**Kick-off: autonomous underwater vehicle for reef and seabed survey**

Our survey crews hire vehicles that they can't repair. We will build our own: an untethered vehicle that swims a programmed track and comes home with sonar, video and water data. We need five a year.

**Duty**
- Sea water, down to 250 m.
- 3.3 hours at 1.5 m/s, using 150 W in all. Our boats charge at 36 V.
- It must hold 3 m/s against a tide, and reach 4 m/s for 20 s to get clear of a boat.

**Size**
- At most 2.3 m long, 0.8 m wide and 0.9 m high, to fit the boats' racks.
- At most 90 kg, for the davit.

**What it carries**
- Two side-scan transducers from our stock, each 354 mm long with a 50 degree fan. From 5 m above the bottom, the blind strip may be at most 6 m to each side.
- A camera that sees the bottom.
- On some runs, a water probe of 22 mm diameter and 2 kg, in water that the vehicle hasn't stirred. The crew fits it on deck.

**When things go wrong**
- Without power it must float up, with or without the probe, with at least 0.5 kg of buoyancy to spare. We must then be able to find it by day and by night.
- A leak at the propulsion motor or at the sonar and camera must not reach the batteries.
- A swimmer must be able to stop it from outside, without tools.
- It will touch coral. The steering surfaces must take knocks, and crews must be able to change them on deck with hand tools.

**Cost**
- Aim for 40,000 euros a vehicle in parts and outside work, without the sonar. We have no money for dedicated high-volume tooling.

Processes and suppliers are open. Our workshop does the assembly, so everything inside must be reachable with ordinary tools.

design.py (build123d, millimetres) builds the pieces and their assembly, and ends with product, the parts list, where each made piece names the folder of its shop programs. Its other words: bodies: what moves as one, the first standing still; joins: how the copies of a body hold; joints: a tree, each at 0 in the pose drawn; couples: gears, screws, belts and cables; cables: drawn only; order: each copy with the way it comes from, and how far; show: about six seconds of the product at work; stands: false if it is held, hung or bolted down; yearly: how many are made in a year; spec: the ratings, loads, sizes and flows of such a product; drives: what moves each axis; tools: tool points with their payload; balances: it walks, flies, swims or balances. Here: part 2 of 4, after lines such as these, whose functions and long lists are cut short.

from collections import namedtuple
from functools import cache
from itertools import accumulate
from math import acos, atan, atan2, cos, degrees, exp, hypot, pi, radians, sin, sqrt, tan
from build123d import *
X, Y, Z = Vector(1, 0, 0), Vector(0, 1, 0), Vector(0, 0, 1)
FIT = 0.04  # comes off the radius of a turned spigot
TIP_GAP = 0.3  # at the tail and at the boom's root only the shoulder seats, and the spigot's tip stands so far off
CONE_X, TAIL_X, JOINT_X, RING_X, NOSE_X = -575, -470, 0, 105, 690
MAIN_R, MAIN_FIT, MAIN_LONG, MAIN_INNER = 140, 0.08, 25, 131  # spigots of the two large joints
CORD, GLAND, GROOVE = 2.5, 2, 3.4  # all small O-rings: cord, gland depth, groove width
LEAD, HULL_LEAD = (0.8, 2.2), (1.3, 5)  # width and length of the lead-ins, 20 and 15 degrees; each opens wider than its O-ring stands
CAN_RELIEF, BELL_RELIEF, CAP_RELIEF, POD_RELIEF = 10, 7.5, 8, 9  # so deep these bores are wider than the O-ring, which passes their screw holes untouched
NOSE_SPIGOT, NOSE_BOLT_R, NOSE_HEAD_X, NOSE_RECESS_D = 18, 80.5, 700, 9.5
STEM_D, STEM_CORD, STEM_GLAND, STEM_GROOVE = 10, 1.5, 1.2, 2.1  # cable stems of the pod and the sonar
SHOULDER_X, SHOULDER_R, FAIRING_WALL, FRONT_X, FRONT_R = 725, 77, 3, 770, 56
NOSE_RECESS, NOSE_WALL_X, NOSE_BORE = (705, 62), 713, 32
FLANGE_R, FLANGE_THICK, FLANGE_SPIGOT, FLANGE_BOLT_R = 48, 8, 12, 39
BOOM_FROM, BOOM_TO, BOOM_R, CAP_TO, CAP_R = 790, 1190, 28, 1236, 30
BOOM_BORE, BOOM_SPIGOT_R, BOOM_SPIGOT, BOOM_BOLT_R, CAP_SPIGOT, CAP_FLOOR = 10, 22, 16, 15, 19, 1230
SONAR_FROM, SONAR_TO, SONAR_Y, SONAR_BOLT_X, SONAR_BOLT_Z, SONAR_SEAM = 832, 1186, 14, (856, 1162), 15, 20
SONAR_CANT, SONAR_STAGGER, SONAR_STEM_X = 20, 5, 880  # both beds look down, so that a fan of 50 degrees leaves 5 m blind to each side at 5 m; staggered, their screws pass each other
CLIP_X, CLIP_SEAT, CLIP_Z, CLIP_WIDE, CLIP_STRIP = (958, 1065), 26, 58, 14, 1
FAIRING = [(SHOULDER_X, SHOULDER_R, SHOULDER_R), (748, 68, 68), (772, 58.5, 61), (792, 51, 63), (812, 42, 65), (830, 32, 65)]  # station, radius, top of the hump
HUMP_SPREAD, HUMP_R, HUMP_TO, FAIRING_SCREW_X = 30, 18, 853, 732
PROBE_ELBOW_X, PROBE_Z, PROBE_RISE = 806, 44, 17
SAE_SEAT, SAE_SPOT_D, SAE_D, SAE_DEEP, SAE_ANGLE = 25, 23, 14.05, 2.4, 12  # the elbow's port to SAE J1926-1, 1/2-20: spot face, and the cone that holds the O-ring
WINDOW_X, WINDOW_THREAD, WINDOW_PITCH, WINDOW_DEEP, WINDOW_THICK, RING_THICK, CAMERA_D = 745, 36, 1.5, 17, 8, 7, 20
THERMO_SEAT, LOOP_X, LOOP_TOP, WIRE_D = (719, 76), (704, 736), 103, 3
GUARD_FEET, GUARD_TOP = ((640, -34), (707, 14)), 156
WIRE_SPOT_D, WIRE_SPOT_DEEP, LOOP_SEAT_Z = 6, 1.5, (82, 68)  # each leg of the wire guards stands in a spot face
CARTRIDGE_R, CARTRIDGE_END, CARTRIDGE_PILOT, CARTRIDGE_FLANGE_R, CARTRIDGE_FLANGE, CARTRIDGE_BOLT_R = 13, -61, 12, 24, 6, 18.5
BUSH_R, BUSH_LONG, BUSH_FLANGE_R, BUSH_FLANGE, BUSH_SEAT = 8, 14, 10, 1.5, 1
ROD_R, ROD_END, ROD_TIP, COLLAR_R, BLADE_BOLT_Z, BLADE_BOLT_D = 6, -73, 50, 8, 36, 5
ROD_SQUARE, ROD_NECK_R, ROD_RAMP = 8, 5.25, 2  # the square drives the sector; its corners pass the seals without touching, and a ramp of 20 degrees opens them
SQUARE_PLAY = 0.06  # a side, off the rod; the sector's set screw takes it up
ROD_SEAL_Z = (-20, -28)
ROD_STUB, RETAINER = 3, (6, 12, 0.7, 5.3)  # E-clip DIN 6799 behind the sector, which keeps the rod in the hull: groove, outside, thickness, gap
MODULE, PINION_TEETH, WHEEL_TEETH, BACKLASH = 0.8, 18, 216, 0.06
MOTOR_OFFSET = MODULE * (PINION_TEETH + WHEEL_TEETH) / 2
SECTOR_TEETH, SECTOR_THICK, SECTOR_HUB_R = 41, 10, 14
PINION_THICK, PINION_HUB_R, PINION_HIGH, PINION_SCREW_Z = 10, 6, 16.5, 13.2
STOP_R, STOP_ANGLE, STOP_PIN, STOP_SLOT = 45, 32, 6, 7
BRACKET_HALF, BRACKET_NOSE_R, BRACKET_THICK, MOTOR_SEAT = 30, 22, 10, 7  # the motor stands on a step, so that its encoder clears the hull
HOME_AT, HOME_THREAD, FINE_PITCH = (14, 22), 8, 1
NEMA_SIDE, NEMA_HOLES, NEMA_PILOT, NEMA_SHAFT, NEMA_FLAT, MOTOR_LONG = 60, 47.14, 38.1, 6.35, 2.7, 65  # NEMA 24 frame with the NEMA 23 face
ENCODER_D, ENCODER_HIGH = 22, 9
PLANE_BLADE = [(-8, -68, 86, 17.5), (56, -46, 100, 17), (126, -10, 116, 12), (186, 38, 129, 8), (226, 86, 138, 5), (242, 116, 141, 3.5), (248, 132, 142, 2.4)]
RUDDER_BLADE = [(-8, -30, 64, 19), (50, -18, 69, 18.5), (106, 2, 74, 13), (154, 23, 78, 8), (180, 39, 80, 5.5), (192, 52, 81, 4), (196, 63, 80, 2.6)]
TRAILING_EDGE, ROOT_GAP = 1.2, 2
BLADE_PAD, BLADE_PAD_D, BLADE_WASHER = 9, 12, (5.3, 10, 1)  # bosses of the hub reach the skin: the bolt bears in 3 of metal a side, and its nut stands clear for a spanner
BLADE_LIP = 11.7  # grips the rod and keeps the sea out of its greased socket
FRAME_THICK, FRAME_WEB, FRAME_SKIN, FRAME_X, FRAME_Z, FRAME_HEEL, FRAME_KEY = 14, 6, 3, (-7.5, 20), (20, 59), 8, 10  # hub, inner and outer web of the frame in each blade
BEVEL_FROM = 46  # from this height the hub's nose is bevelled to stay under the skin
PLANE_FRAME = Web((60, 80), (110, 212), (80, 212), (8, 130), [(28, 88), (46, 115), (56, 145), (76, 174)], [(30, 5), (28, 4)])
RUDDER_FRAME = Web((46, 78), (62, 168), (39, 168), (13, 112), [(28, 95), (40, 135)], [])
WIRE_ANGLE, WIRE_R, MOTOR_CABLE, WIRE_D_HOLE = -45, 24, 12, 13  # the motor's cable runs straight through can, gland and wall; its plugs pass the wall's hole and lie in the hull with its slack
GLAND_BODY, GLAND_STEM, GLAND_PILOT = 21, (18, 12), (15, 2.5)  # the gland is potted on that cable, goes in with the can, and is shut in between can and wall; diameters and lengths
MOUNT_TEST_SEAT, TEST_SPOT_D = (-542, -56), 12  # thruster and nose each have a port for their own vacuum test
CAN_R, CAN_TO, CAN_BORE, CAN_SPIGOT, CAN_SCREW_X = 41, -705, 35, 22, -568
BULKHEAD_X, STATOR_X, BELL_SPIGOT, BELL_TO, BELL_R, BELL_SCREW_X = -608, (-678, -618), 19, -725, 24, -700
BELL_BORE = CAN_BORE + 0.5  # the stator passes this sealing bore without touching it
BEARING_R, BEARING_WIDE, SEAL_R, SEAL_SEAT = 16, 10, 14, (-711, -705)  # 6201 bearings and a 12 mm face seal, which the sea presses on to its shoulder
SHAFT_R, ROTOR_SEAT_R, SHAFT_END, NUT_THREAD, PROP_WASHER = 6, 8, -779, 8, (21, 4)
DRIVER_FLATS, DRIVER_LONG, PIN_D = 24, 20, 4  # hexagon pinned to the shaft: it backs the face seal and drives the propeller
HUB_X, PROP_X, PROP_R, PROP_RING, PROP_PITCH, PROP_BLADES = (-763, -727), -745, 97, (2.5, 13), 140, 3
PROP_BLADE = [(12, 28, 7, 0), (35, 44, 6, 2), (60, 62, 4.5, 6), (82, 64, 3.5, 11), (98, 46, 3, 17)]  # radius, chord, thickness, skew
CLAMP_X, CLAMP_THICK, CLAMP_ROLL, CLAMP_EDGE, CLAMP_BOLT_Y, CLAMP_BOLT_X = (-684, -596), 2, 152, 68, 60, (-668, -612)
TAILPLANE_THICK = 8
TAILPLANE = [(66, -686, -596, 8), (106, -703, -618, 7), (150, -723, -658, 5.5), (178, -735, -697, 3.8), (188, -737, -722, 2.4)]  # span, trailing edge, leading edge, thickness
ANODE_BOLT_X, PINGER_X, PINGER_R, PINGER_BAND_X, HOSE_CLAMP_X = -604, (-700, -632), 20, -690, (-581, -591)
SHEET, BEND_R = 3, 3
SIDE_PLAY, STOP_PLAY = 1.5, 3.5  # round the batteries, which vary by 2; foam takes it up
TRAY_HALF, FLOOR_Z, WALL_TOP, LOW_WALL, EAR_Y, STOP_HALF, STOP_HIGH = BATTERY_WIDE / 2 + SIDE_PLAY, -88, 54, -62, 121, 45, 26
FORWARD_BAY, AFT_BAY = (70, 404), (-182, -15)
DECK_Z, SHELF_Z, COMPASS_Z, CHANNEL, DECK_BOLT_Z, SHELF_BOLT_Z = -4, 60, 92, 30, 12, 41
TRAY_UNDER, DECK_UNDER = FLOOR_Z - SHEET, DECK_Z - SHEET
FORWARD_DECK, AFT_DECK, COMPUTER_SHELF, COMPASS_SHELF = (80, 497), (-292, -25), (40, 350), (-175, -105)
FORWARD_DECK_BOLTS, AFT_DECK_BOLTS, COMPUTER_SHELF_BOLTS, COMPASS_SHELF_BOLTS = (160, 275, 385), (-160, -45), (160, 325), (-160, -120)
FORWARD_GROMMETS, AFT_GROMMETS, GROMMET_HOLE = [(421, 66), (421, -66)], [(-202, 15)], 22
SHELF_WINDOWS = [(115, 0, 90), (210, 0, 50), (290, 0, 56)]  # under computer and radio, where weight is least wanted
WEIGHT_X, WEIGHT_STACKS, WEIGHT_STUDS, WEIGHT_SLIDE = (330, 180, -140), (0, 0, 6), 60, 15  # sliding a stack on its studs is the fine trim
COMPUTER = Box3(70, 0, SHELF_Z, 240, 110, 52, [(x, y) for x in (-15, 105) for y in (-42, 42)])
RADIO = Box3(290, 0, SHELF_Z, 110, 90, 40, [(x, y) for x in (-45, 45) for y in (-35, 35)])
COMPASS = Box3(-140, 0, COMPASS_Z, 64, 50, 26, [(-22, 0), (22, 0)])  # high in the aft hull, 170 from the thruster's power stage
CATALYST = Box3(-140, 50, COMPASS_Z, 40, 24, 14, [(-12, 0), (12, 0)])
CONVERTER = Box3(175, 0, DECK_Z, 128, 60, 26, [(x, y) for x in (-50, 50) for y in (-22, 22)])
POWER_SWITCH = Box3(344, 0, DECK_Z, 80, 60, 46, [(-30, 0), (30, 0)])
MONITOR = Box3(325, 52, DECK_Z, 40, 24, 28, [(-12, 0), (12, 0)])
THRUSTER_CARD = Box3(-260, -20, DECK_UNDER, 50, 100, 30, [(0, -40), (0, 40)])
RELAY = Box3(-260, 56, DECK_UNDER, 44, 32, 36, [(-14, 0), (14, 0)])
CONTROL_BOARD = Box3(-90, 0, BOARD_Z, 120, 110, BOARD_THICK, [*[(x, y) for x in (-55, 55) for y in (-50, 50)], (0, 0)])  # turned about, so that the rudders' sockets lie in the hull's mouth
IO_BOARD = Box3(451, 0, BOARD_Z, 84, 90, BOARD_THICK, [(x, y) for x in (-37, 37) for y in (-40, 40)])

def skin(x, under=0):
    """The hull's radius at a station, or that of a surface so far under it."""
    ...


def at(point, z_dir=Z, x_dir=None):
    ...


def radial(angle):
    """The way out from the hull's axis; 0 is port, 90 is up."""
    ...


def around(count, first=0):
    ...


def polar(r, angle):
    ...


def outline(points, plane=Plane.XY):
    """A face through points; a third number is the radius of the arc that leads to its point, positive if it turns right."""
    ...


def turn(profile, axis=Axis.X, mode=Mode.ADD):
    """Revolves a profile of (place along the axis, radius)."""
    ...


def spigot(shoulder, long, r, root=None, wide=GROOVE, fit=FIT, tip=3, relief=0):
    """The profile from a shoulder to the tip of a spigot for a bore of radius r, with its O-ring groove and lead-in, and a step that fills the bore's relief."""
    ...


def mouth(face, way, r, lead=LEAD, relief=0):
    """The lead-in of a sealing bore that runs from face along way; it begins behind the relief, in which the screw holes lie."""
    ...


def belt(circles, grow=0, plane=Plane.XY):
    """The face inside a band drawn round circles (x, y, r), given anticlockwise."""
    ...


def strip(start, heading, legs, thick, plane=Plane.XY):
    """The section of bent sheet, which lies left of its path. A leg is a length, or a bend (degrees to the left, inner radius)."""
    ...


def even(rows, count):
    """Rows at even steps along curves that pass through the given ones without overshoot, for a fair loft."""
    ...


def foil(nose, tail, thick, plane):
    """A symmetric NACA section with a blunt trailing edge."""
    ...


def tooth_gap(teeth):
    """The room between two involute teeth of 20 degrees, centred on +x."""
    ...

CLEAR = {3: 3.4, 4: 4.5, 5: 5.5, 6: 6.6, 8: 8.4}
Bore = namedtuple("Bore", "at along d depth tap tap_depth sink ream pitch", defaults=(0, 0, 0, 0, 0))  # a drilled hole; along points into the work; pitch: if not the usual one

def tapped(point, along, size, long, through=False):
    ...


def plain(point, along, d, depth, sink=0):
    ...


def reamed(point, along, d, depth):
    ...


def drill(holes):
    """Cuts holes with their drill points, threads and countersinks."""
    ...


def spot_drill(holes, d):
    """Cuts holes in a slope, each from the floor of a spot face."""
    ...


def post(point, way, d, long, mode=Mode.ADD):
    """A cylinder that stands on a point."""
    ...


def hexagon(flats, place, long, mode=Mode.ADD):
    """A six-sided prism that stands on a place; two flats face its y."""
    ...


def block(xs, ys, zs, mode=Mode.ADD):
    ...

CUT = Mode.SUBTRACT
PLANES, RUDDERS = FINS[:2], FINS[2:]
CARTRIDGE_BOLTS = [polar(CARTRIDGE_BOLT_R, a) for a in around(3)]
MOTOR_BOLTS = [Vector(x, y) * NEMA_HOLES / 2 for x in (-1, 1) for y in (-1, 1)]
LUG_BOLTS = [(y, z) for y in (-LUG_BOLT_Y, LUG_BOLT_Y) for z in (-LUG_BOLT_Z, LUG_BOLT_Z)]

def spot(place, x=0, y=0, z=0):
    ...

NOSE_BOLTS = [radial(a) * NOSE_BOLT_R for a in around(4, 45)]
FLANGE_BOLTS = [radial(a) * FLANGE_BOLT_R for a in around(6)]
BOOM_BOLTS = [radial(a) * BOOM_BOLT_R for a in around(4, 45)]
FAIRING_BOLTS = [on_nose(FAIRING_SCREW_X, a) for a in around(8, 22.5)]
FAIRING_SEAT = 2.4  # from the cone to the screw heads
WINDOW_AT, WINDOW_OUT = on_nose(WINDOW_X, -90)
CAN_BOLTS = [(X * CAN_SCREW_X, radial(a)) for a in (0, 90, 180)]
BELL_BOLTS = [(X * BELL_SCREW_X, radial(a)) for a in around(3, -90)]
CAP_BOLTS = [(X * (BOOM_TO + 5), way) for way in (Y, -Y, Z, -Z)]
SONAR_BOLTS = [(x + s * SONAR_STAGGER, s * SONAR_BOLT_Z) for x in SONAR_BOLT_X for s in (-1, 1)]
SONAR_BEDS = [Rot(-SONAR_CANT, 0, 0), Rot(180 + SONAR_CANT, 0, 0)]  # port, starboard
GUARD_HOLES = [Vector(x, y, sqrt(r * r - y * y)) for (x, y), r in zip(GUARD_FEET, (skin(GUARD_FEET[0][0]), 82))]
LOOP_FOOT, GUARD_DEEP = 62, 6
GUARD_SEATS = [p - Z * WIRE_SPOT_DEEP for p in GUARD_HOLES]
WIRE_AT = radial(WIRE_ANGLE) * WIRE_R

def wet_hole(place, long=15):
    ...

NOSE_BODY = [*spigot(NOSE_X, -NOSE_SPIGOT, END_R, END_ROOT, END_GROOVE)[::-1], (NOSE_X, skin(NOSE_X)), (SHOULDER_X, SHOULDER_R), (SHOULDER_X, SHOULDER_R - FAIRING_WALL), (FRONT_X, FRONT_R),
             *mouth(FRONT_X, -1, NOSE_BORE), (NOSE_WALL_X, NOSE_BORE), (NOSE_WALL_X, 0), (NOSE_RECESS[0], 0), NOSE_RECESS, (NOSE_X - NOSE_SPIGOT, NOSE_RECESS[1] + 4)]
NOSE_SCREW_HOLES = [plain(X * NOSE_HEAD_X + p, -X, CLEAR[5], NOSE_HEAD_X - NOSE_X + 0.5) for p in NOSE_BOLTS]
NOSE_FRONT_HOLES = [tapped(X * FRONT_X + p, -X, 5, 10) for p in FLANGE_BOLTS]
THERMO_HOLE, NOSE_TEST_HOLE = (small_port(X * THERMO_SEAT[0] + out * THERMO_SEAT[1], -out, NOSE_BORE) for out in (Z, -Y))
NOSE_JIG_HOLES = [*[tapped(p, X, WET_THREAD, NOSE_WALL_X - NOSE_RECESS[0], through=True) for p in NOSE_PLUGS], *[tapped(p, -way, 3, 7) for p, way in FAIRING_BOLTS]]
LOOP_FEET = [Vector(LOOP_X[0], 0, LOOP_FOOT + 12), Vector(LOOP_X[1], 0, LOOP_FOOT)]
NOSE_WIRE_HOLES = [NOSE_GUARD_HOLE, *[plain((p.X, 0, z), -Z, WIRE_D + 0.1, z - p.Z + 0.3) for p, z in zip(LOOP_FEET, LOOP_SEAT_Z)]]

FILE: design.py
WINDOW_STEPS = [(WINDOW_THREAD, 11), (WINDOW_THREAD - WINDOW_PITCH, WINDOW_DEEP), (WINDOW_THREAD + 0.6, 2.8), (30, WINDOW_DEEP + GLAND), (CAMERA_D, 50)]  # diameter, depth


def make_nose_body():
    with BuildPart() as nose:
        turn(NOSE_BODY)
        for p in NOSE_BOLTS:
            post(X * NOSE_HEAD_X + p, X, NOSE_RECESS_D, 40, CUT)
        for d, deep in WINDOW_STEPS:
            post(WINDOW_AT + WINDOW_OUT * 5, -WINDOW_OUT, d, deep + 5, CUT)
        for port in THERMO_HOLE, NOSE_TEST_HOLE:
            post(port.at, -port.along, TEST_SPOT_D, 10, CUT)
        spot_drill(NOSE_WIRE_HOLES, WIRE_SPOT_D)
        drill([*NOSE_SCREW_HOLES, *NOSE_FRONT_HOLES, THERMO_HOLE, NOSE_TEST_HOLE, *NOSE_JIG_HOLES])
    return nose.part


WINDOW_R = (WINDOW_THREAD - WINDOW_PITCH) / 2 - 0.15
WINDOW = [(0, 0), (0, WINDOW_R - 0.5), (0.5, WINDOW_R), (WINDOW_THICK - 0.5, WINDOW_R), (WINDOW_THICK, WINDOW_R - 0.5), (WINDOW_THICK, 0)]
WINDOW_RING = [(0, 12), (0, WINDOW_THREAD / 2 - 1), (1, WINDOW_THREAD / 2), (RING_THICK - 1, WINDOW_THREAD / 2), (RING_THICK, WINDOW_THREAD / 2 - 1), (RING_THICK, 12.5), (RING_THICK - 0.5, 12)]
RING_SLOT = (4, 2.5)  # width and depth of the slots, in which a flat bar turns the ring


def make_window():
    with BuildPart() as window:
        turn(WINDOW, Axis.Z)
    return window.part


def make_window_ring():
    with BuildPart() as ring:
        turn(WINDOW_RING, Axis.Z)
        block((-20, 20), (-RING_SLOT[0] / 2, RING_SLOT[0] / 2), (RING_THICK - RING_SLOT[1], RING_THICK + 1), CUT)
    return ring.part


FLANGE_FLOOR = BOOM_FROM - BOOM_SPIGOT - TIP_GAP
NOSE_FLANGE = [*spigot(FRONT_X, -FLANGE_SPIGOT, NOSE_BORE)[::-1], (FRONT_X, FLANGE_R), (FRONT_X + FLANGE_THICK - 1, FLANGE_R), (FRONT_X + FLANGE_THICK, FLANGE_R - 1), (FRONT_X + FLANGE_THICK, BOOM_R),
               (BOOM_FROM, BOOM_R), *mouth(BOOM_FROM, -1, BOOM_SPIGOT_R), (FLANGE_FLOOR, BOOM_SPIGOT_R), (FLANGE_FLOOR, BOOM_BORE), (FRONT_X - FLANGE_SPIGOT, BOOM_BORE)]
FLANGE_HOLES = [plain(X * (FRONT_X + FLANGE_THICK) + p, -X, CLEAR[5], FLANGE_THICK + 1) for p in FLANGE_BOLTS] + [plain(X * FLANGE_FLOOR + p, -X, CLEAR[5], 17) for p in BOOM_BOLTS]


def make_nose_flange():
    with BuildPart() as flange:
        turn(NOSE_FLANGE)
        drill(FLANGE_HOLES)
    return flange.part


BOOM = [*spigot(BOOM_FROM, -BOOM_SPIGOT, BOOM_SPIGOT_R)[::-1], (BOOM_FROM, BOOM_R), (BOOM_TO, BOOM_R), *spigot(BOOM_TO, CAP_SPIGOT, BOOM_SPIGOT_R, relief=CAP_RELIEF),
        (BOOM_TO + CAP_SPIGOT, BOOM_BORE), (BOOM_FROM - BOOM_SPIGOT, BOOM_BORE)]
BOOM_TOP_HOLES = [tapped((x, 0, CLIP_SEAT), -Z, 4, 10) for x in CLIP_X] + [wet_hole((PROBE_ELBOW_X, SAE_SEAT), SAE_SEAT - BOOM_BORE + 2)]
SAE_AT, SAE_FOOT = Pos(PROBE_ELBOW_X, 0, SAE_SEAT), SAE_D / 2 - SAE_DEEP * tan(radians(SAE_ANGLE))
SAE_PORT = [(-SAE_DEEP - SAE_FOOT, 0), (-SAE_DEEP, SAE_FOOT), (0, SAE_D / 2), (0, SAE_SPOT_D / 2), (BOOM_R, SAE_SPOT_D / 2), (BOOM_R, 0)]
BOOM_FLAT = (PROBE_ELBOW_X - 10, SONAR_TO)  # carries the elbow and the clips
BOOM_END_HOLES = [tapped(X * (BOOM_FROM - BOOM_SPIGOT) + p, X, 5, 11) for p in BOOM_BOLTS] + [tapped(p + way * (BOOM_SPIGOT_R + LEAD[0]), -way, 4, 6.5) for p, way in CAP_BOLTS]


def sonar_holes(bed):
    way = -spot(bed, y=1)
    return [tapped(spot(bed, x, SONAR_Y, z), way, 4, 9) for x, z in SONAR_BOLTS] + [reamed(spot(bed, SONAR_STEM_X, SONAR_Y), way, STEM_D, 9)]


def make_boom():
    with BuildPart() as boom:
        turn(BOOM)
        for bed in SONAR_BEDS:
            add(Solid.make_box(SONAR_TO - SONAR_FROM, BOOM_R, 2 * BOOM_R, Plane((SONAR_FROM, SONAR_Y, -BOOM_R))).moved(bed), mode=CUT)
            drill(sonar_holes(bed))
        block(BOOM_FLAT, (-20, 20), (CLIP_SEAT, 40), CUT)
        add(Solid.revolve(outline(SAE_PORT, Plane.ZX), 360, Axis.Z).moved(SAE_AT), mode=CUT)
        drill([*BOOM_TOP_HOLES, *BOOM_END_HOLES])
    return boom.part


BOOM_CAP = [(BOOM_TO, CAP_R - 0.5), (BOOM_TO + 0.5, CAP_R), (BOOM_TO + 12, CAP_R), (BOOM_TO + 12, CAP_R - 1), (BOOM_TO + 15, CAP_R - 1), (BOOM_TO + 15, CAP_R), (CAP_TO - 12, CAP_R), (CAP_TO, CAP_R - 12, 12), (CAP_TO, 0),
            (CAP_FLOOR, 0), (CAP_FLOOR, BOOM_SPIGOT_R), *mouth(BOOM_TO, 1, BOOM_SPIGOT_R, relief=CAP_RELIEF)[::-1]]
CAP_HOLES = [plain(p + way * CAP_R, -way, CLEAR[4], 9) for p, way in CAP_BOLTS]


def make_boom_cap():
    with BuildPart() as cap:
        turn(BOOM_CAP)
        drill(CAP_HOLES)
    return cap.part


def fairing_section(x, r, top):
    """A circle, drawn up into the hump."""
    reach = lambda angle: r + (top - r) * exp(-abs(angle / HUMP_SPREAD) ** 3)
    points = [X * x + radial(90 + angle) * reach(angle) for angle in range(-180, 180, 10)]
    return Face(Wire([Edge.make_spline(points, periodic=True, parameters=list(range(len(points) + 1)))]))


def make_nose_fairing():
    snout = [(HUMP_TO - 34, 0), (HUMP_TO - 34, HUMP_R), (HUMP_TO - 22, HUMP_R), (HUMP_TO, 11, 40), (HUMP_TO, 0)]
    with BuildPart() as fairing:
        loft([fairing_section(*row) for row in even(FAIRING, 8)])
        add(Solid.revolve(outline(snout), 360, Axis.X).moved(Pos(0, 0, PROBE_Z + 1)))
        turn([(SHOULDER_X - 1, 0), (SHOULDER_X - 1, SHOULDER_R - FAIRING_WALL + 0.45), (FRONT_X, FRONT_R + 0.05), (788, 48), (812, 37), (822, BOOM_R + 0.3), (HUMP_TO, BOOM_R + 0.3), (HUMP_TO, 0)], mode=CUT)
        block((FRONT_X, PROBE_ELBOW_X + 10), (-9.6, 9.6), (0, PROBE_Z + 8.6), CUT)  # room for the probe elbow
        post((PROBE_ELBOW_X, 0, PROBE_Z), X, 12.8, 60, CUT)
        post(WINDOW_AT - WINDOW_OUT * 6, WINDOW_OUT, WINDOW_THREAD + 2, 15, CUT)
        slot = WIRE_D + 0.6  # open aft, so that the fairing slides forward past the guard loop
        post(LOOP_FEET[1], Z, slot, 20, CUT)
        block((SHOULDER_X - 1, LOOP_X[1]), (-slot / 2, slot / 2), (LOOP_FOOT, LOOP_TOP), CUT)
        for p, way in FAIRING_BOLTS:
            post(p - way, way, CLEAR[3], 6, CUT)
            post(p + way * FAIRING_SEAT, way, 6.4, 6, CUT)
    return fairing.part


def bent_wire(corners, radius):
    """A wire along a flat path of corners."""
    with BuildPart() as wire:
        with BuildLine() as path:
            FilletPolyline(*corners, radius=radius)
        sweep(Face(Wire.make_circle(WIRE_D / 2, Plane(corners[0], z_dir=corners[1] - corners[0]))), path.wire())
    return wire.part


LOOP, LOOP_BEND = [LOOP_FEET[0], Vector(LOOP_X[0], 0, LOOP_TOP), Vector(LOOP_X[1], 0, LOOP_TOP), LOOP_FEET[1]], 15


def over_guard(share, z):
    p = GUARD_HOLES[0] + (GUARD_HOLES[1] - GUARD_HOLES[0]) * share
    return Vector(p.X, p.Y, z)


GUARD, GUARD_BEND = [GUARD_SEATS[0] - Z * GUARD_DEEP, over_guard(0, 114), over_guard(0.25, GUARD_TOP), over_guard(0.75, GUARD_TOP - 6), over_guard(1, 94), GUARD_SEATS[1] - Z * GUARD_DEEP], 15


def make_guard_loop():
    return bent_wire(LOOP, LOOP_BEND)


def make_guard_wire():
    return bent_wire(GUARD, GUARD_BEND)


# ======== Fin drives and blades

CARTRIDGE_STEP = CARTRIDGE_END + BRACKET_THICK
CARTRIDGE_SEAL_Z, ROD_BORE, ROD_SEAL_R = -9, ROD_R + 0.15, ROD_R + 2.1
CARTRIDGE_FLAT, CARTRIDGE_FLAT_Z = CARTRIDGE_PILOT - 1, (CARTRIDGE_END + 2, CARTRIDGE_STEP - 2)
CARTRIDGE = [(CARTRIDGE_END, CARTRIDGE_PILOT - 0.6), (CARTRIDGE_END + 0.6, CARTRIDGE_PILOT - 0.02), (CARTRIDGE_STEP, CARTRIDGE_PILOT - 0.02), (CARTRIDGE_STEP, CARTRIDGE_R - FIT),
             *[(CARTRIDGE_SEAL_Z + z * GROOVE / 2, r) for z, r in ((-1, CARTRIDGE_R - FIT), (-1, CARTRIDGE_R - GLAND), (1, CARTRIDGE_R - GLAND), (1, CARTRIDGE_R - FIT))],
             (0, CARTRIDGE_R - FIT), (0, CARTRIDGE_FLANGE_R), (CARTRIDGE_FLANGE - 0.4, CARTRIDGE_FLANGE_R), (CARTRIDGE_FLANGE, CARTRIDGE_FLANGE_R - 0.4),
             (CARTRIDGE_FLANGE, BUSH_FLANGE_R + 0.5), (BUSH_SEAT, BUSH_FLANGE_R + 0.5), (BUSH_SEAT, BUSH_R + 0.5), (BUSH_SEAT - 0.5, BUSH_R), (BUSH_SEAT - BUSH_LONG - 0.5, BUSH_R), (BUSH_SEAT - BUSH_LONG - 0.5, ROD_BORE),
             *[(middle + z * GROOVE / 2, r) for middle in ROD_SEAL_Z for z, r in ((1, ROD_BORE), (1, ROD_SEAL_R), (-1, ROD_SEAL_R), (-1, ROD_BORE))],
             (CARTRIDGE_END + BUSH_LONG + 0.5, ROD_BORE), (CARTRIDGE_END + BUSH_LONG + 0.5, BUSH_R), (CARTRIDGE_END + 0.5, BUSH_R), (CARTRIDGE_END, BUSH_R + 0.5)]
CARTRIDGE_HOLES = [plain(p + Z * CARTRIDGE_FLANGE, -Z, CLEAR[4], CARTRIDGE_FLANGE + 1, sink=9) for p in CARTRIDGE_BOLTS]


def make_cartridge():
    with BuildPart() as cartridge:
        turn(CARTRIDGE, Axis.Z)
        block((-20, -CARTRIDGE_FLAT), (-20, 20), CARTRIDGE_FLAT_Z, CUT)  # flat for the bracket's set screw
        drill(CARTRIDGE_HOLES)
    return cartridge.part


BUSH_BORE = ROD_R + 0.05  # closes by the press fit, to a running fit
BUSH = [(-BUSH_LONG, BUSH_R - 0.5), (1 - BUSH_LONG, BUSH_R + FIT), (0, BUSH_R + FIT), (0, BUSH_FLANGE_R), (BUSH_FLANGE, BUSH_FLANGE_R), (BUSH_FLANGE, ROD_R + 0.5), (BUSH_FLANGE - 0.5, BUSH_BORE), (-BUSH_LONG, BUSH_BORE)]


def make_bush():
    with BuildPart() as bush:
        turn(BUSH, Axis.Z)
    return bush.part


ROD_TURNED, COLLAR_Z = ROD_R - 0.02, BUSH_SEAT + BUSH_FLANGE
SQUARE_TO, ROD_FOOT, STUB_R, RETAINER_Z = ROD_END + SECTOR_THICK, ROD_END - ROD_STUB, ROD_SQUARE / 2 - 0.1, ROD_END - RETAINER[2] - 0.05
FIN_ROD = [(ROD_FOOT, 0), (ROD_FOOT, STUB_R - 0.5), (ROD_FOOT + 0.5, STUB_R), (RETAINER_Z, STUB_R), (RETAINER_Z, RETAINER[0] / 2), (ROD_END, RETAINER[0] / 2), (ROD_END, STUB_R),
           (ROD_END + 1.3, ROD_NECK_R), (SQUARE_TO, ROD_NECK_R), (SQUARE_TO + ROD_RAMP, ROD_TURNED), (COLLAR_Z, ROD_TURNED), (COLLAR_Z, COLLAR_R),
           (CARTRIDGE_FLANGE, COLLAR_R), (CARTRIDGE_FLANGE, ROD_TURNED), (ROD_TIP - 1, ROD_TURNED), (ROD_TIP, ROD_R - 1), (ROD_TIP, 0)]
ROD_FLAT = ROD_SQUARE / 2 - SQUARE_PLAY
ROD_HOLE = reamed((0, ROD_R, BLADE_BOLT_Z), -Y, BLADE_BOLT_D, 2 * ROD_R + 2)


def make_fin_rod():
    """Of cold-drawn bar, which yields at 380 MPa; a plane at full lift and top speed bends it with 170."""
    with BuildPart() as rod:
        turn(FIN_ROD, Axis.Z)
        with BuildSketch(Plane.XY.offset(ROD_END)):
            Circle(COLLAR_R)
            Rectangle(2 * ROD_FLAT, 2 * ROD_FLAT, mode=CUT)
        extrude(amount=SECTOR_THICK, mode=CUT)
        drill([ROD_HOLE])
    return rod.part


SECTOR_R, SECTOR_HALF = MODULE * (WHEEL_TEETH / 2 + 1), 180 * SECTOR_TEETH / WHEEL_TEETH
SECTOR_HOLES = [plain((0, 0, SECTOR_THICK), -Z, ROD_SQUARE + 0.2, SECTOR_THICK + 1, sink=ROD_SQUARE + 1.5),
                tapped((-SECTOR_HUB_R, 0, SECTOR_THICK / 2), X, 6, SECTOR_HUB_R - ROD_SQUARE / 2, through=True)]


def sector_outline():
    corner, touch = polar(SECTOR_R, SECTOR_HALF), polar(SECTOR_HUB_R, SECTOR_HALF + degrees(acos(SECTOR_HUB_R / SECTOR_R)))
    return outline([(touch.X, touch.Y), (corner.X, corner.Y), (corner.X, -corner.Y, SECTOR_R), (touch.X, -touch.Y), (touch.X, touch.Y, SECTOR_HUB_R)])


def stop_slot():
    with BuildSketch() as slot:
        SlotArc(Edge.make_three_point_arc(*[polar(STOP_R, a) for a in (0.8 - STOP_ANGLE, 0, STOP_ANGLE - 0.8)]), STOP_SLOT)
    return slot.sketch


def make_sector():
    with BuildPart() as sector:
        extrude(sector_outline(), SECTOR_THICK, dir=Z)
        pitch = 360 / WHEEL_TEETH
        extrude([tooth_gap(WHEEL_TEETH).rotate(Axis.Z, pitch * k - SECTOR_HALF) for k in range(SECTOR_TEETH + 1)], SECTOR_THICK, dir=Z, mode=CUT)
        extrude(stop_slot(), SECTOR_THICK, dir=Z, mode=CUT)
        block(*[(-ROD_SQUARE / 2, ROD_SQUARE / 2)] * 2, (0, SECTOR_THICK), CUT)
        drill(SECTOR_HOLES)
    return sector.part


PINION_R = MODULE * (PINION_TEETH / 2 + 1)
PINION = [(0, PINION_R), (PINION_THICK, PINION_R), (PINION_THICK, PINION_HUB_R), (PINION_HIGH - 0.5, PINION_HUB_R), (PINION_HIGH, PINION_HUB_R - 0.5), (PINION_HIGH, NEMA_SHAFT / 2 + 0.01), (0, NEMA_SHAFT / 2 + 0.01)]
PINION_HOLE = tapped((-PINION_HUB_R, 0, PINION_SCREW_Z), X, 4, 4, through=True)


def make_pinion():
    with BuildPart() as pinion:
        turn(PINION, Axis.Z)
        extrude([tooth_gap(PINION_TEETH).rotate(Axis.Z, a) for a in around(PINION_TEETH, 180 / PINION_TEETH)], PINION_THICK, dir=Z, mode=CUT)
        drill([PINION_HOLE])
    return pinion.part


BRACKET_STEP, BRACKET_END = MOTOR_OFFSET - NEMA_SIDE / 2 - 1, MOTOR_OFFSET + BRACKET_HALF
BRACKET_HOLES = [*[tapped(p + Vector(MOTOR_OFFSET, 0, MOTOR_SEAT), -Z, 5, MOTOR_SEAT, through=True) for p in MOTOR_BOLTS],
                 Bore(Vector(*HOME_AT, BRACKET_THICK), -Z, HOME_THREAD - FINE_PITCH, BRACKET_THICK + 3, HOME_THREAD, BRACKET_THICK + 2, pitch=FINE_PITCH), reamed((STOP_R, 0, BRACKET_THICK), -Z, STOP_PIN - 0.02, BRACKET_THICK + 2)]
BRACKET_SCREW_HOLE = tapped((-BRACKET_NOSE_R, 0, BRACKET_THICK / 2), X, 6, BRACKET_NOSE_R - CARTRIDGE_PILOT + 1, through=True)


def bracket_outline():
    x, y = BRACKET_END - 4, BRACKET_HALF - 4
    return belt([(0, 0, BRACKET_NOSE_R), (x - NEMA_SIDE + 8, -y, 4), (x, -y, 4), (x, y, 4), (HOME_AT[0], BRACKET_HALF - 10, 10)])


def make_motor_bracket():
    with BuildPart() as bracket:
        extrude(bracket_outline(), BRACKET_THICK, dir=Z)
        block((BRACKET_STEP, BRACKET_END), (-BRACKET_HALF, BRACKET_HALF), (MOTOR_SEAT, BRACKET_THICK), CUT)
        post((MOTOR_OFFSET, 0, 0), Z, NEMA_PILOT + 0.05, MOTOR_SEAT, CUT)
        turn([(0, 0), (0, CARTRIDGE_PILOT), (BRACKET_THICK - 0.4, CARTRIDGE_PILOT), (BRACKET_THICK, CARTRIDGE_PILOT + 0.4), (BRACKET_THICK, 0)], Axis.Z, CUT)
        drill([*BRACKET_HOLES, BRACKET_SCREW_HOLE])
    return bracket.part


BEVEL_TIP, BEVEL_DEEP = (FRAME_X[0] - 1, FRAME_WEB / 2 - 1), (FRAME_THICK - FRAME_WEB) / 2 + 1
BLADE_GRIP = 2 * (BLADE_PAD + BLADE_WASHER[2])  # the length of the bolt's shoulder
FRAME_SOCKET = reamed((0, 0, FRAME_Z[0]), Z, 2 * ROD_R, ROD_TIP + 2 - FRAME_Z[0])
FRAME_BOLT_HOLE = reamed((0, -BLADE_PAD, BLADE_BOLT_Z), Y, BLADE_BOLT_D, 2 * BLADE_PAD + 2)


def frame_corners(web):
    (nose, tail), (foot, step) = FRAME_X, FRAME_Z
    return [(nose, foot), (tail - FRAME_HEEL, foot), (tail, foot + FRAME_HEEL), (tail, step), web.heel, web.tip_tail, web.tip_nose, web.knee, (nose, step)]


def frame_outline(web):
    with BuildSketch() as frame:
        add(outline(frame_corners(web)))
        fillet([v for v in frame.vertices() if v.Y in (FRAME_Z[1], web.heel[1], web.knee[1])], 12)
        fillet([v for v in frame.vertices() if v.Y == web.tip_nose[1]], 5)
    return frame.sketch.moved(Plane.XZ.location)


def frame_steps(web):
    """The heights from which the frame is so thick."""
    heights = accumulate((long for long, _ in web.steps), initial=web.knee[1])
    return [(FRAME_Z[1], FRAME_WEB), *zip(heights, [*(thick for _, thick in web.steps), FRAME_SKIN])]


def frame_keys(web):
    return [plain((x, -FRAME_WEB / 2, z), Y, FRAME_KEY, FRAME_WEB + 1) for x, z in web.keys]


def fin_frame(web):
    """A hub that a fitted bolt pins to the rod, and a swept web that backs the blade to seven tenths of its chord and nearly to its tip."""
    nose, (back, top) = FRAME_X[0], web.tip_tail
    with BuildPart() as frame:
        extrude(frame_outline(web), FRAME_THICK / 2, both=True)
        for s in (1, -1):
            for z, thick in frame_steps(web):
                block((nose - 1, back + 1), (s * thick / 2, s * FRAME_THICK), (z, top + 1), CUT)
            tip = Vector(BEVEL_TIP[0], s * BEVEL_TIP[1], BEVEL_FROM)
            bevel = outline([(0, 0), (BEVEL_DEEP, s * BEVEL_DEEP), (0, s * BEVEL_DEEP)], Plane(tip))
            extrude(bevel, top - BEVEL_FROM, dir=Z, mode=CUT)
            revolve(bevel, Axis(tip, Y), 90, mode=CUT)
        post((0, -BLADE_PAD, BLADE_BOLT_Z), Y, BLADE_PAD_D, 2 * BLADE_PAD)
        drill([FRAME_SOCKET, FRAME_BOLT_HOLE, *frame_keys(web)])
    return frame.part


def make_plane_frame():
    return fin_frame(PLANE_FRAME)


def make_rudder_frame():
    return fin_frame(RUDDER_FRAME)


def blade_body(rows, fin):
    """A blade's outside; its root lies along the hull."""
    slope = (skin(fin.x - 1) - skin(fin.x + 1)) / 2
    with BuildPart() as body:
        loft([foil(nose, tail, thick, Plane.XY.offset(z)) for z, nose, tail, thick in even(rows, 18)])
        split(bisect_by=Plane((0, 0, skin(fin.x) + ROOT_GAP - fin.seat), z_dir=(-slope, 0, 1)))
        for s in (1, -1):
            post((0, s * BLADE_PAD, BLADE_BOLT_Z), Y * s, BLADE_PAD_D, 5, CUT)  # bares the hub's bosses
    return body.part


def blade(rows, fin, frame):
    with BuildPart() as moulding:
        add(blade_body(rows, fin))
        add(frame, mode=CUT)
        post((0, 0, -10), Z, BLADE_LIP, FRAME_Z[0] + 10, CUT)
        drill([FRAME_SOCKET, FRAME_BOLT_HOLE])
    return moulding.part


def make_dive_plane():
    return blade(PLANE_BLADE, PLANES[0], make_plane_frame())


def make_rudder():
    return blade(RUDDER_BLADE, RUDDERS[0], make_rudder_frame())


# ======== Thruster and tail

BELL_X, STATOR_SHOULDER = CAN_TO + BELL_SPIGOT, CAN_BORE - 1.5
THRUSTER_CAN = [(CAN_TO, CAN_R), (CONE_X, CAN_R), *spigot(CONE_X, CAN_SPIGOT, CAN_BORE, relief=CAN_RELIEF), (CONE_X + CAN_SPIGOT, 0), (BULKHEAD_X + BEARING_WIDE + 4, 0), (BULKHEAD_X + BEARING_WIDE + 4, 13), (BULKHEAD_X + BEARING_WIDE, 13),
                (BULKHEAD_X + BEARING_WIDE, BEARING_R), (BULKHEAD_X + 0.7, BEARING_R), (BULKHEAD_X, BEARING_R + 0.7), (BULKHEAD_X, STATOR_SHOULDER), (STATOR_X[1], STATOR_SHOULDER), (STATOR_X[1], CAN_BORE),
                (BELL_X + 3, CAN_BORE), (BELL_X + 1, BELL_BORE), *mouth(CAN_TO, 1, BELL_BORE, relief=BELL_RELIEF)[::-1]]
CAN_MOUTH = X * (CONE_X + CAN_SPIGOT) + WIRE_AT
CAN_HOLES = [plain(CAN_MOUTH, -X, WIRE_D_HOLE, CAN_MOUTH.X - BULKHEAD_X + 1), plain(CAN_MOUTH, -X, GLAND_PILOT[0] + 0.3, GLAND_PILOT[1] + 0.3), *[tapped(X * ANODE_BOLT_X + way * CAN_R, -way, 5, 12) for way in (Z, -Z)],
             *[tapped(p + way * (CAN_BORE + LEAD[0]), -way, 4, 10) for p, way in CAN_BOLTS], *[plain(p + way * CAN_R, -way, CLEAR[3], 7, sink=7.4) for p, way in BELL_BOLTS]]


def make_thruster_can():
    with BuildPart() as can:
        turn(THRUSTER_CAN)
        drill(CAN_HOLES)
    return can.part


BELL_FLOOR = BELL_X - BEARING_WIDE - 0.1
END_BELL = [(BELL_TO, BELL_R), (CAN_TO - 2, CAN_R, 36), (CAN_TO, CAN_R), *spigot(CAN_TO, BELL_SPIGOT, BELL_BORE, relief=BELL_RELIEF), (BELL_X, BEARING_R + 0.7), (BELL_X - 0.7, BEARING_R), (BELL_FLOOR, BEARING_R),
            (BELL_FLOOR, BEARING_R - 3), (BELL_FLOOR - 1, BEARING_R - 3), (BELL_FLOOR - 1, SHAFT_R + 1), (SEAL_SEAT[1], SHAFT_R + 1), (SEAL_SEAT[1], SEAL_R), *mouth(BELL_TO, 1, SEAL_R)[::-1]]
BELL_HOLES = [tapped(p + way * (BELL_BORE + LEAD[0]), -way, 3, 9) for p, way in BELL_BOLTS]


def make_end_bell():
    with BuildPart() as bell:
        turn(END_BELL)
        drill(BELL_HOLES)
    return bell.part

JOURNAL, ROTOR_SEAT, SHAFT_FRONT, THREAD_FROM = SHAFT_R + 0.003, ROTOR_SEAT_R + 0.017, BULKHEAD_X + BEARING_WIDE + 1, HUB_X[0]  # the nut draws its washer on to the shaft's shoulder, not on to the nylon
THREAD_R, PIN_X = NUT_THREAD / 2, HUB_X[1] - DRIVER_LONG / 2
PROP_SHAFT = [(SHAFT_END, 0), (SHAFT_END, THREAD_R - 1), (SHAFT_END + 1, THREAD_R), (THREAD_FROM - 2.4, THREAD_R), (THREAD_FROM - 2.4, THREAD_R - 0.9), (THREAD_FROM, THREAD_R - 0.9),
              (THREAD_FROM, SHAFT_R - 0.3), (THREAD_FROM + 1, SHAFT_R - 0.02),
              (BELL_X - BEARING_WIDE - 2, SHAFT_R - 0.02), (BELL_X - BEARING_WIDE - 1, JOURNAL), (BELL_X, JOURNAL), (BELL_X, ROTOR_SEAT_R - 0.5), (BELL_X + 1, ROTOR_SEAT), (STATOR_X[1], ROTOR_SEAT), (STATOR_X[1], 9),
              (BULKHEAD_X, 9), (BULKHEAD_X, JOURNAL), (SHAFT_FRONT - 1, JOURNAL), (SHAFT_FRONT, SHAFT_R - 0.5), (SHAFT_FRONT, 0)]
PIN_HOLE = reamed((PIN_X, 0, SHAFT_R), -Z, PIN_D - 0.02, 2 * SHAFT_R + 2)
DRIVER_HOLES = [reamed((PIN_X, 0, DRIVER_FLATS / 2), -Z, PIN_D, DRIVER_FLATS + 2), reamed(X * HUB_X[1], -X, 2 * SHAFT_R, DRIVER_LONG + 2)._replace(sink=2 * SHAFT_R + 1)]
DRIVER = at(X * HUB_X[1], -X, Y)


def make_propeller_shaft():
    with BuildPart() as shaft:
        turn(PROP_SHAFT)
        drill([PIN_HOLE])
    return shaft.part


def make_drive_hub():
    with BuildPart() as hub:
        hexagon(DRIVER_FLATS, DRIVER, DRIVER_LONG)
        drill(DRIVER_HOLES)
    return hub.part


def make_propeller():
    sections = []
    for r, chord, thick, skew in even(PROP_BLADE, 9):
        pitch = atan(PROP_PITCH / (2 * pi * hypot(r, 16)))
        sections.append(foil(-chord / 2, chord / 2, thick, Plane((PROP_X, skew, r), x_dir=(-sin(pitch), cos(pitch), 0), z_dir=Z)))
    ring_thick, ring_long = PROP_RING
    vane = Solid.make_loft([s.outer_wire() for s in sections]) & Solid.make_cylinder(PROP_R - 1, 60).moved(at(X * (PROP_X - 30), X))
    with BuildPart() as propeller:
        turn([(HUB_X[0], 0), (HUB_X[0], 17), (HUB_X[1], BELL_R, 150), (HUB_X[1], 0)])
        turn([(PROP_X + x * ring_long / 2, PROP_R - r * ring_thick) for x, r in ((-1, 1), (-1, 0), (1, 0), (1, 1))])
        add([vane.solid().rotate(Axis.X, a) for a in around(PROP_BLADES, 50)])
        post(X * HUB_X[0], X, 2 * SHAFT_R + 0.3, 40, CUT)
        hexagon(DRIVER_FLATS + 0.3, DRIVER, DRIVER_LONG, CUT)
    return propeller.part


def clamp_legs():
    """Flange, up, round the thruster, down, flange."""
    lean, r = radians(90 - CLAMP_ROLL / 2), CAN_R + 2 * CLAMP_THICK
    flat = (r * sin(lean) - TAILPLANE_THICK / 2 - 2 * CLAMP_THICK) / cos(lean)
    flange, bend = CLAMP_EDGE - r * cos(lean) - flat * sin(lean), (CLAMP_ROLL / 2, CLAMP_THICK)
    return [flange, bend, flat, (-CLAMP_ROLL, CAN_R), flat, bend, flange]


CLAMP_BOLTS = [(x, s * CLAMP_BOLT_Y) for s in (-1, 1) for x in CLAMP_BOLT_X]
CLAMP_CROWN_HOLE = plain((ANODE_BOLT_X, 0, CAN_R + CLAMP_THICK), -Z, CLEAR[5], 4)


def make_tail_clamp():
    with BuildPart() as clamp:
        extrude(strip((-CLAMP_EDGE, TAILPLANE_THICK / 2), 0, clamp_legs(), CLAMP_THICK, Plane.YZ.offset(CLAMP_X[0])), CLAMP_X[1] - CLAMP_X[0], dir=X)
        drill([CLAMP_CROWN_HOLE, *[plain((x, y, 7), -Z, CLEAR[4], 4) for x, y in CLAMP_BOLTS]])
    return clamp.part


def make_tail_plane():
    with BuildPart() as plane:
        loft([foil(nose, tail, thick - 0.5, Plane((0, y, 0), x_dir=X, z_dir=Y)) for y, tail, nose, thick in even(TAILPLANE, 12)])
        block(CLAMP_X, (CAN_R + 1, CLAMP_EDGE), (-TAILPLANE_THICK / 2, TAILPLANE_THICK / 2))
        drill([plain((x, CLAMP_BOLT_Y, 5), -Z, CLEAR[4], 10) for x in CLAMP_BOLT_X])
    return plane.part


# ======== Trays, decks and shelves

OUTER_BEND = BEND_R + SHEET
TRAY_LEGS = [WALL_TOP - FLOOR_Z - BEND_R, (90, BEND_R), 2 * (TRAY_HALF - BEND_R), (90, BEND_R), WALL_TOP - FLOOR_Z - BEND_R]
STOP_NECK, EAR_LONG = 3, EAR_Y - TRAY_HALF - OUTER_BEND
EAR_HALF, EAR_HOLE = WALL_TOP, 7
NUT_HOLE, STANDOFF_HOLE, STUD_HOLE = 5.4, 4.2, 5  # for clinch nuts M4, standoffs M3 and studs M5
STUD_X = [x + s * WEIGHT_STUDS / 2 for x in WEIGHT_X for s in (-1, 1)]
Tray = namedtuple("Tray", "bay ear way deck_bolts shelf_bolts windows studs")  # ear: the face that lies on the lugs; way: toward which the ears point
FORWARD_TRAY = Tray(FORWARD_BAY, RING_X + MAIN_LONG, -1, FORWARD_DECK_BOLTS, COMPUTER_SHELF_BOLTS, (200, 270, 340), STUD_X[:4])
AFT_TRAY = Tray(AFT_BAY, JOINT_X + MAIN_LONG, 1, AFT_DECK_BOLTS, COMPASS_SHELF_BOLTS, (-135, -65), STUD_X[4:])
WINDOW_Z, WINDOW_D = -42, 48


def tray_floor(tray):
    inset = BEND_R + STOP_NECK - STOP_PLAY
    return tray.bay[0] + inset, tray.bay[1] - inset


def ear_root(tray):
    """Where the ear's bend starts."""
    return tray.ear + OUTER_BEND if tray.way < 0 else tray.ear - BEND_R


def tray_wall(tray):
    """A wall's outline (x, z) above its bend, with the neck of its ear."""
    (a, b), foot, root = tray_floor(tray), FLOOR_Z + BEND_R, ear_root(tray)
    neck = root - tray.way * 4
    ear = [(neck, -EAR_HALF), (root, -EAR_HALF), (root, EAR_HALF)]
    if tray.way < 0:
        return [(a, foot), (a, LOW_WALL), (neck, LOW_WALL), *ear, (b - 30, WALL_TOP), (b, WALL_TOP - 30), (b, foot)]
    return [(b, foot), (b, LOW_WALL), (neck, LOW_WALL), *ear, (a, WALL_TOP), (a, foot)]


def wall_holes(tray):
    return [(x, DECK_BOLT_Z, CLEAR[4]) for x in tray.deck_bolts] + [(x, SHELF_BOLT_Z, CLEAR[4]) for x in tray.shelf_bolts] + [(x, WINDOW_Z, WINDOW_D) for x in tray.windows]


def battery_tray(tray):
    a, b = tray_floor(tray)
    with BuildPart() as sheet:
        extrude(strip((-TRAY_HALF - SHEET, FLOOR_Z + BEND_R), -90, TRAY_LEGS[1:4], SHEET, Plane.YZ.offset(a)), b - a, dir=X)
        for s in (1, -1):
            extrude(outline(tray_wall(tray), Plane.XZ.offset(-s * TRAY_HALF)), SHEET, dir=Y * s)
            extrude(strip((0, 0), 0, [(90, BEND_R), EAR_LONG], SHEET, Plane((ear_root(tray), s * TRAY_HALF, 0), x_dir=X * tray.way, z_dir=Z * s * tray.way)), EAR_HALF, both=True)
            extrude(strip((0, 0), 0, [STOP_NECK, (90, BEND_R), STOP_HIGH], SHEET, Plane((b if s > 0 else a, 0, FLOOR_Z - SHEET), x_dir=X * s, z_dir=-Y * s)), STOP_HALF, both=True)
        for x, z, d in wall_holes(tray):
            post((x, -TRAY_HALF - 4, z), Y, d, 2 * TRAY_HALF + 8, CUT)
        for y, z in LUG_BOLTS:
            post((tray.ear - 1, y, z), X, EAR_HOLE, SHEET + 2, CUT)
        for x in tray.studs:
            post((x, 0, FLOOR_Z + 1), -Z, STUD_HOLE, SHEET + 2, CUT)
    return sheet.part


def make_forward_tray():
    return battery_tray(FORWARD_TRAY)


def make_aft_tray():
    return battery_tray(AFT_TRAY)


def module_holes(*modules):
    return [(m.x + x, m.y + y) for m in modules for x, y in m.holes]


Channel = namedtuple("Channel", "span back way flange bolts bolt_z holes")  # back: the height of its outer face; way: where its flanges point. The tray's tall walls spring to its width


def deck(span, bolts, modules, board, grommets):
    holes = [(*p, CLEAR[4]) for p in module_holes(*modules)] + [(*p, STANDOFF_HOLE) for p in module_holes(board)] + [(*p, GROMMET_HOLE) for p in grommets]
    return Channel(span, DECK_UNDER, 1, CHANNEL, bolts, DECK_BOLT_Z, holes)


def shelf(span, bolts, modules, windows=()):
    return Channel(span, modules[0].z, -1, CHANNEL + modules[0].z - SHELF_Z, bolts, SHELF_BOLT_Z, [*[(*p, CLEAR[4]) for p in module_holes(*modules)], *windows])


CHANNELS = {"Forward deck": deck(FORWARD_DECK, FORWARD_DECK_BOLTS, [CONVERTER, POWER_SWITCH, MONITOR], IO_BOARD, FORWARD_GROMMETS),
            "Aft deck": deck(AFT_DECK, AFT_DECK_BOLTS, [THRUSTER_CARD, RELAY], CONTROL_BOARD, AFT_GROMMETS),
            "Computer shelf": shelf(COMPUTER_SHELF, COMPUTER_SHELF_BOLTS, [COMPUTER, RADIO], SHELF_WINDOWS), "Compass shelf": shelf(COMPASS_SHELF, COMPASS_SHELF_BOLTS, [COMPASS, CATALYST])}


def channel(c):
    legs = [c.flange - OUTER_BEND, (90, BEND_R), 2 * (TRAY_HALF - OUTER_BEND), (90, BEND_R), c.flange - OUTER_BEND]
    with BuildPart() as sheet:
        extrude(strip((-c.way * TRAY_HALF, c.back + c.way * c.flange), -90 * c.way, legs, SHEET, Plane.YZ.offset(c.span[0])), c.span[1] - c.span[0], dir=X)
        for x in c.bolts:
            post((x, -TRAY_HALF - 1, c.bolt_z), Y, NUT_HOLE, 2 * TRAY_HALF + 2, CUT)
        for x, y, d in c.holes:
            post((x, y, c.back - c.way), Z * c.way, d, SHEET + 2, CUT)
    return sheet.part


def make_forward_deck():
    return channel(CHANNELS["Forward deck"])


def make_aft_deck():
    return channel(CHANNELS["Aft deck"])


def make_computer_shelf():
    return channel(CHANNELS["Computer shelf"])


def make_compass_shelf():
    return channel(CHANNELS["Compass shelf"])


PAD, STOP_PAD, SIDE_PAD = (40, 130, 6), (80, 20, 5), (120, 14, 2)  # foam, squeezed to 4 under the deck, to 3.5 at the stops and to 1.5 at the walls


def foam_pad(long, wide, thick):
    with BuildPart() as pad:
        with BuildSketch():
            RectangleRounded(long, wide, 5)
        extrude(amount=thick)
    return pad.part


def make_battery_pad():
    return foam_pad(*PAD)


def make_stop_pad():
    return foam_pad(*STOP_PAD)


def make_side_pad():
    return foam_pad(*SIDE_PAD)


BOARD_CORNER, BOARD_HOLE = 3, 3.2


def bare_board(board):
    with BuildPart() as laminate:
        with BuildSketch():
            RectangleRounded(board.long, board.wide, BOARD_CORNER)
            with Locations(*board.holes):
                Circle(BOARD_HOLE / 2, mode=CUT)
        extrude(amount=board.high)
    return laminate.part


def make_control_board():
    return bare_board(CONTROL_BOARD)


def make_io_board():
    return bare_board(IO_BOARD)


# ======== Bought parts

HEADS = {"cap": {3: (5.5, 3), 4: (7, 4), 5: (8.5, 5), 6: (10, 6)}, "button": {3: (5.7, 1.65), 4: (7.6, 2.2), 5: (9.5, 2.75)}, "sunk": {3: (6.72, 1.86), 4: (8.96, 2.48)}, "fitted": {4: (8, 4)}}
STANDARD = {"cap": "ISO4762", "button": "ISO7380", "sunk": "ISO10642", "set": "ISO4026", "fitted": "shoulder screw"}
KEY = {3: 2, 4: 2.5, 5: 3, 6: 4}


@cache
def screw(kind, d, long):
    r = d / 2
    across, high = HEADS[kind][d] if kind != "set" else (d, 0)
    head = {"cap": [(0, r), (0, across / 2), (0.9 * high, across / 2), (high, 0.45 * across), (high, 0)],
            "button": [(0, r), (0, across / 2), (0.15 * high, across / 2), (high, 0.22 * across, 0.55 * across), (high, 0)],
            "fitted": [(-BLADE_GRIP, r), (-BLADE_GRIP, BLADE_BOLT_D / 2 - 0.01), (0, BLADE_BOLT_D / 2 - 0.01), (0, across / 2), (0.9 * high, across / 2), (high, 0.45 * across), (high, 0)],
            "sunk": [(-high, r), (0, across / 2), (0, 0)], "set": [(0, r), (0, 0)]}[kind]
    top = head[-1][0]
    with BuildPart() as part:
        turn([(-long, 0), (-long, 0.78 * r), (0.11 * d - long, r), *head], Axis.Z)
        with BuildSketch(Plane.XY.offset(top)):
            RegularPolygon(KEY[d] * {"cap": 0.62, "set": 0.4}.get(kind, 0.5), 6, major_radius=False)
        extrude(amount=-0.4 * d, mode=CUT)
    return part.part


@cache
def lock_nut(d):
    flats, body, high = {4: (7, 3.2, 5), 5: (8, 4.7, 6), 8: (13, 6.8, 9.2)}[d]
    with BuildPart() as nut:
        with BuildSketch():
            RegularPolygon(flats / 2, 6, major_radius=False)
        extrude(amount=body)
        turn([(body, 0), (body, 0.47 * flats), (high, 0.4 * flats), (high, 0)], Axis.Z)
        post((0, 0, 0), Z, d, high, CUT)
    return nut.part


def thin_nut(d, flats, high):
    with BuildPart() as nut:
        hexagon(flats, Location(), high)
        post((0, 0, 0), Z, d, high, CUT)
    return nut.part


def revolved(profile, axis=Axis.Z):
    with BuildPart() as part:
        turn(profile, axis)
    return part.part


def sleeve(bore, outside, start, end):
    return revolved([(start, bore / 2), (start, outside / 2), (end, outside / 2), (end, bore / 2)])


@cache
def o_ring(bore, cord):
    with BuildPart() as ring:
        Torus((bore + cord) / 2, cord / 2)
    return ring.part


def make_dowel(d, long):
    return revolved([(0, 0), (0, 0.4 * d), (0.1 * d, d / 2), (long - 0.1 * d, d / 2), (long, 0.4 * d), (long, 0)])


def make_retainer():
    groove, outside, thick, gap = RETAINER
    with BuildPart() as clip:
        add(sleeve(groove, outside, 0, thick))
        block((0, outside), (-gap / 2, gap / 2), (0, thick), CUT)
    return clip.part


def make_clinch_nut():
    return revolved([(-0.9, 2), (-0.9, NUT_HOLE / 2), (0, NUT_HOLE / 2), (0, 3.95), (2, 3.95), (2, 2)])


def make_bearing_ring(inner):
    small, large = (SHAFT_R, 9.2) if inner else (9.25, BEARING_R)
    return revolved([(0, small + 0.3 * inner), (0, large - 0.3 * (not inner)), (0.3, large), (BEARING_WIDE - 0.3, large), (BEARING_WIDE, large - 0.3 * (not inner)),
                     (BEARING_WIDE, small + 0.3 * inner), (BEARING_WIDE - 0.3, small), (0.3, small)])


MOTOR_FLANGE, MOTOR_SHAFT, MOTOR_PLUG = 5, 21, Vector(0, NEMA_SIDE / 2 + 6, MOTOR_LONG - 18)
ENCODER_PLUG = Vector(ENCODER_D / 2 + 5, 0, MOTOR_LONG + ENCODER_HIGH / 2)


def make_stepper():
    with BuildPart() as motor:
        with BuildSketch():
            RectangleRounded(NEMA_SIDE, NEMA_SIDE, 4)
        extrude(amount=MOTOR_LONG)
        with BuildSketch(Plane.XY.offset(MOTOR_FLANGE)):
            with Locations(*[p * 1.15 for p in MOTOR_BOLTS]):
                RectangleRounded(17, 17, 4)
        extrude(amount=MOTOR_LONG, mode=CUT)
        post((0, 0, 0), -Z, NEMA_PILOT, 1.6)
        post((0, 0, -2), Z, NEMA_SHAFT + 0.1, MOTOR_LONG - 4, CUT)
        post((0, 0, 9), Z, 32.4, MOTOR_LONG - 20, CUT)
        post((0, 0, MOTOR_LONG), Z, ENCODER_D, ENCODER_HIGH)
        block((0, ENCODER_PLUG.X), (-5, 5), (ENCODER_PLUG.Z - 2.5, ENCODER_PLUG.Z + 2.5))
        block((-8, 8), (NEMA_SIDE / 2, MOTOR_PLUG.Y), (MOTOR_PLUG.Z - 4, MOTOR_PLUG.Z + 4))
        drill([plain(p, Z, 5.2, MOTOR_FLANGE) for p in MOTOR_BOLTS])
    return motor.part


def make_stepper_rotor():
    with BuildPart() as rotor:
        post((0, 0, -MOTOR_SHAFT), Z, NEMA_SHAFT, MOTOR_SHAFT + MOTOR_LONG - 6.1)
        post((0, 0, 9.1), Z, 32, MOTOR_LONG - 20.2)
        block((-5, -NEMA_FLAT), (-5, 5), (-MOTOR_SHAFT, -2), CUT)
    return rotor.part


HOME_LONG = 36


def make_home_switch():
    return revolved([(0, 0), (0, 4), (HOME_LONG - 6, 4), (HOME_LONG - 6, 3), (HOME_LONG, 2.5), (HOME_LONG, 0)])


STATOR_KEYWAY = 3  # lies lowest, and takes the leak probe's lead


def make_stator():
    a, b = STATOR_X
    with BuildPart() as stator:
        turn([(a - 7, 21), (a - 7, 30), (a, 31), (a, CAN_BORE + FIT), (b - 0.5, CAN_BORE + FIT), (b, CAN_BORE - 0.5), (b, 31), (b + 7, 30), (b + 7, 21), (b, 19.5), (a, 19.5)])
        block(STATOR_X, (-STATOR_KEYWAY / 2, STATOR_KEYWAY / 2), (-CAN_R, STATOR_KEYWAY - CAN_BORE), CUT)
    return stator.part


def make_rotor():
    a, b = STATOR_X
    return revolved([(a, ROTOR_SEAT_R), (a, 19), (b, 19), (b, ROTOR_SEAT_R + 0.5), (b - 0.5, ROTOR_SEAT_R)], Axis.X)


SEAL_RUBBER, SEAL_GRIP = 1.5, 0.4  # the cup and the bellows of the face seal


def make_seal_cup():
    (face, back), inner = SEAL_SEAT, SEAL_R - SEAL_RUBBER
    return revolved([(back, SHAFT_R + 2), (back, SEAL_R - 0.5), (back - 0.7, SEAL_R + SEAL_GRIP), (face + 0.5, SEAL_R + SEAL_GRIP), (face + 0.5, inner), (back - SEAL_RUBBER, inner), (back - SEAL_RUBBER, SHAFT_R + 2)], Axis.X)


def make_seal_seat():
    face, back = SEAL_SEAT[0], SEAL_SEAT[1] - SEAL_RUBBER
    return revolved([(back, SHAFT_R + 0.5), (back, SEAL_R - SEAL_RUBBER), (face, SEAL_R - SEAL_RUBBER), (face, SHAFT_R + 0.5)], Axis.X)


def make_seal_head():
    """Its own spring presses between the seat and the pinned drive hub."""
    face, back, bore = SEAL_SEAT[0], HUB_X[1], SHAFT_R + SEAL_RUBBER
    return revolved([(face, SHAFT_R + 0.5), (face, 9), (face - 2, 9), (face - 2, 11.5), (back, 11.5), (back, bore), (face - 3, bore), (face - 3, SHAFT_R + 0.5)], Axis.X)


def make_seal_bellows():
    front, back = SEAL_SEAT[0] - 3, HUB_X[1]
    return revolved([(back, SHAFT_R - SEAL_GRIP), (back, SHAFT_R + SEAL_RUBBER), (front, SHAFT_R + SEAL_RUBBER), (front, SHAFT_R + 0.2), (front - 1, SHAFT_R - SEAL_GRIP)], Axis.X)
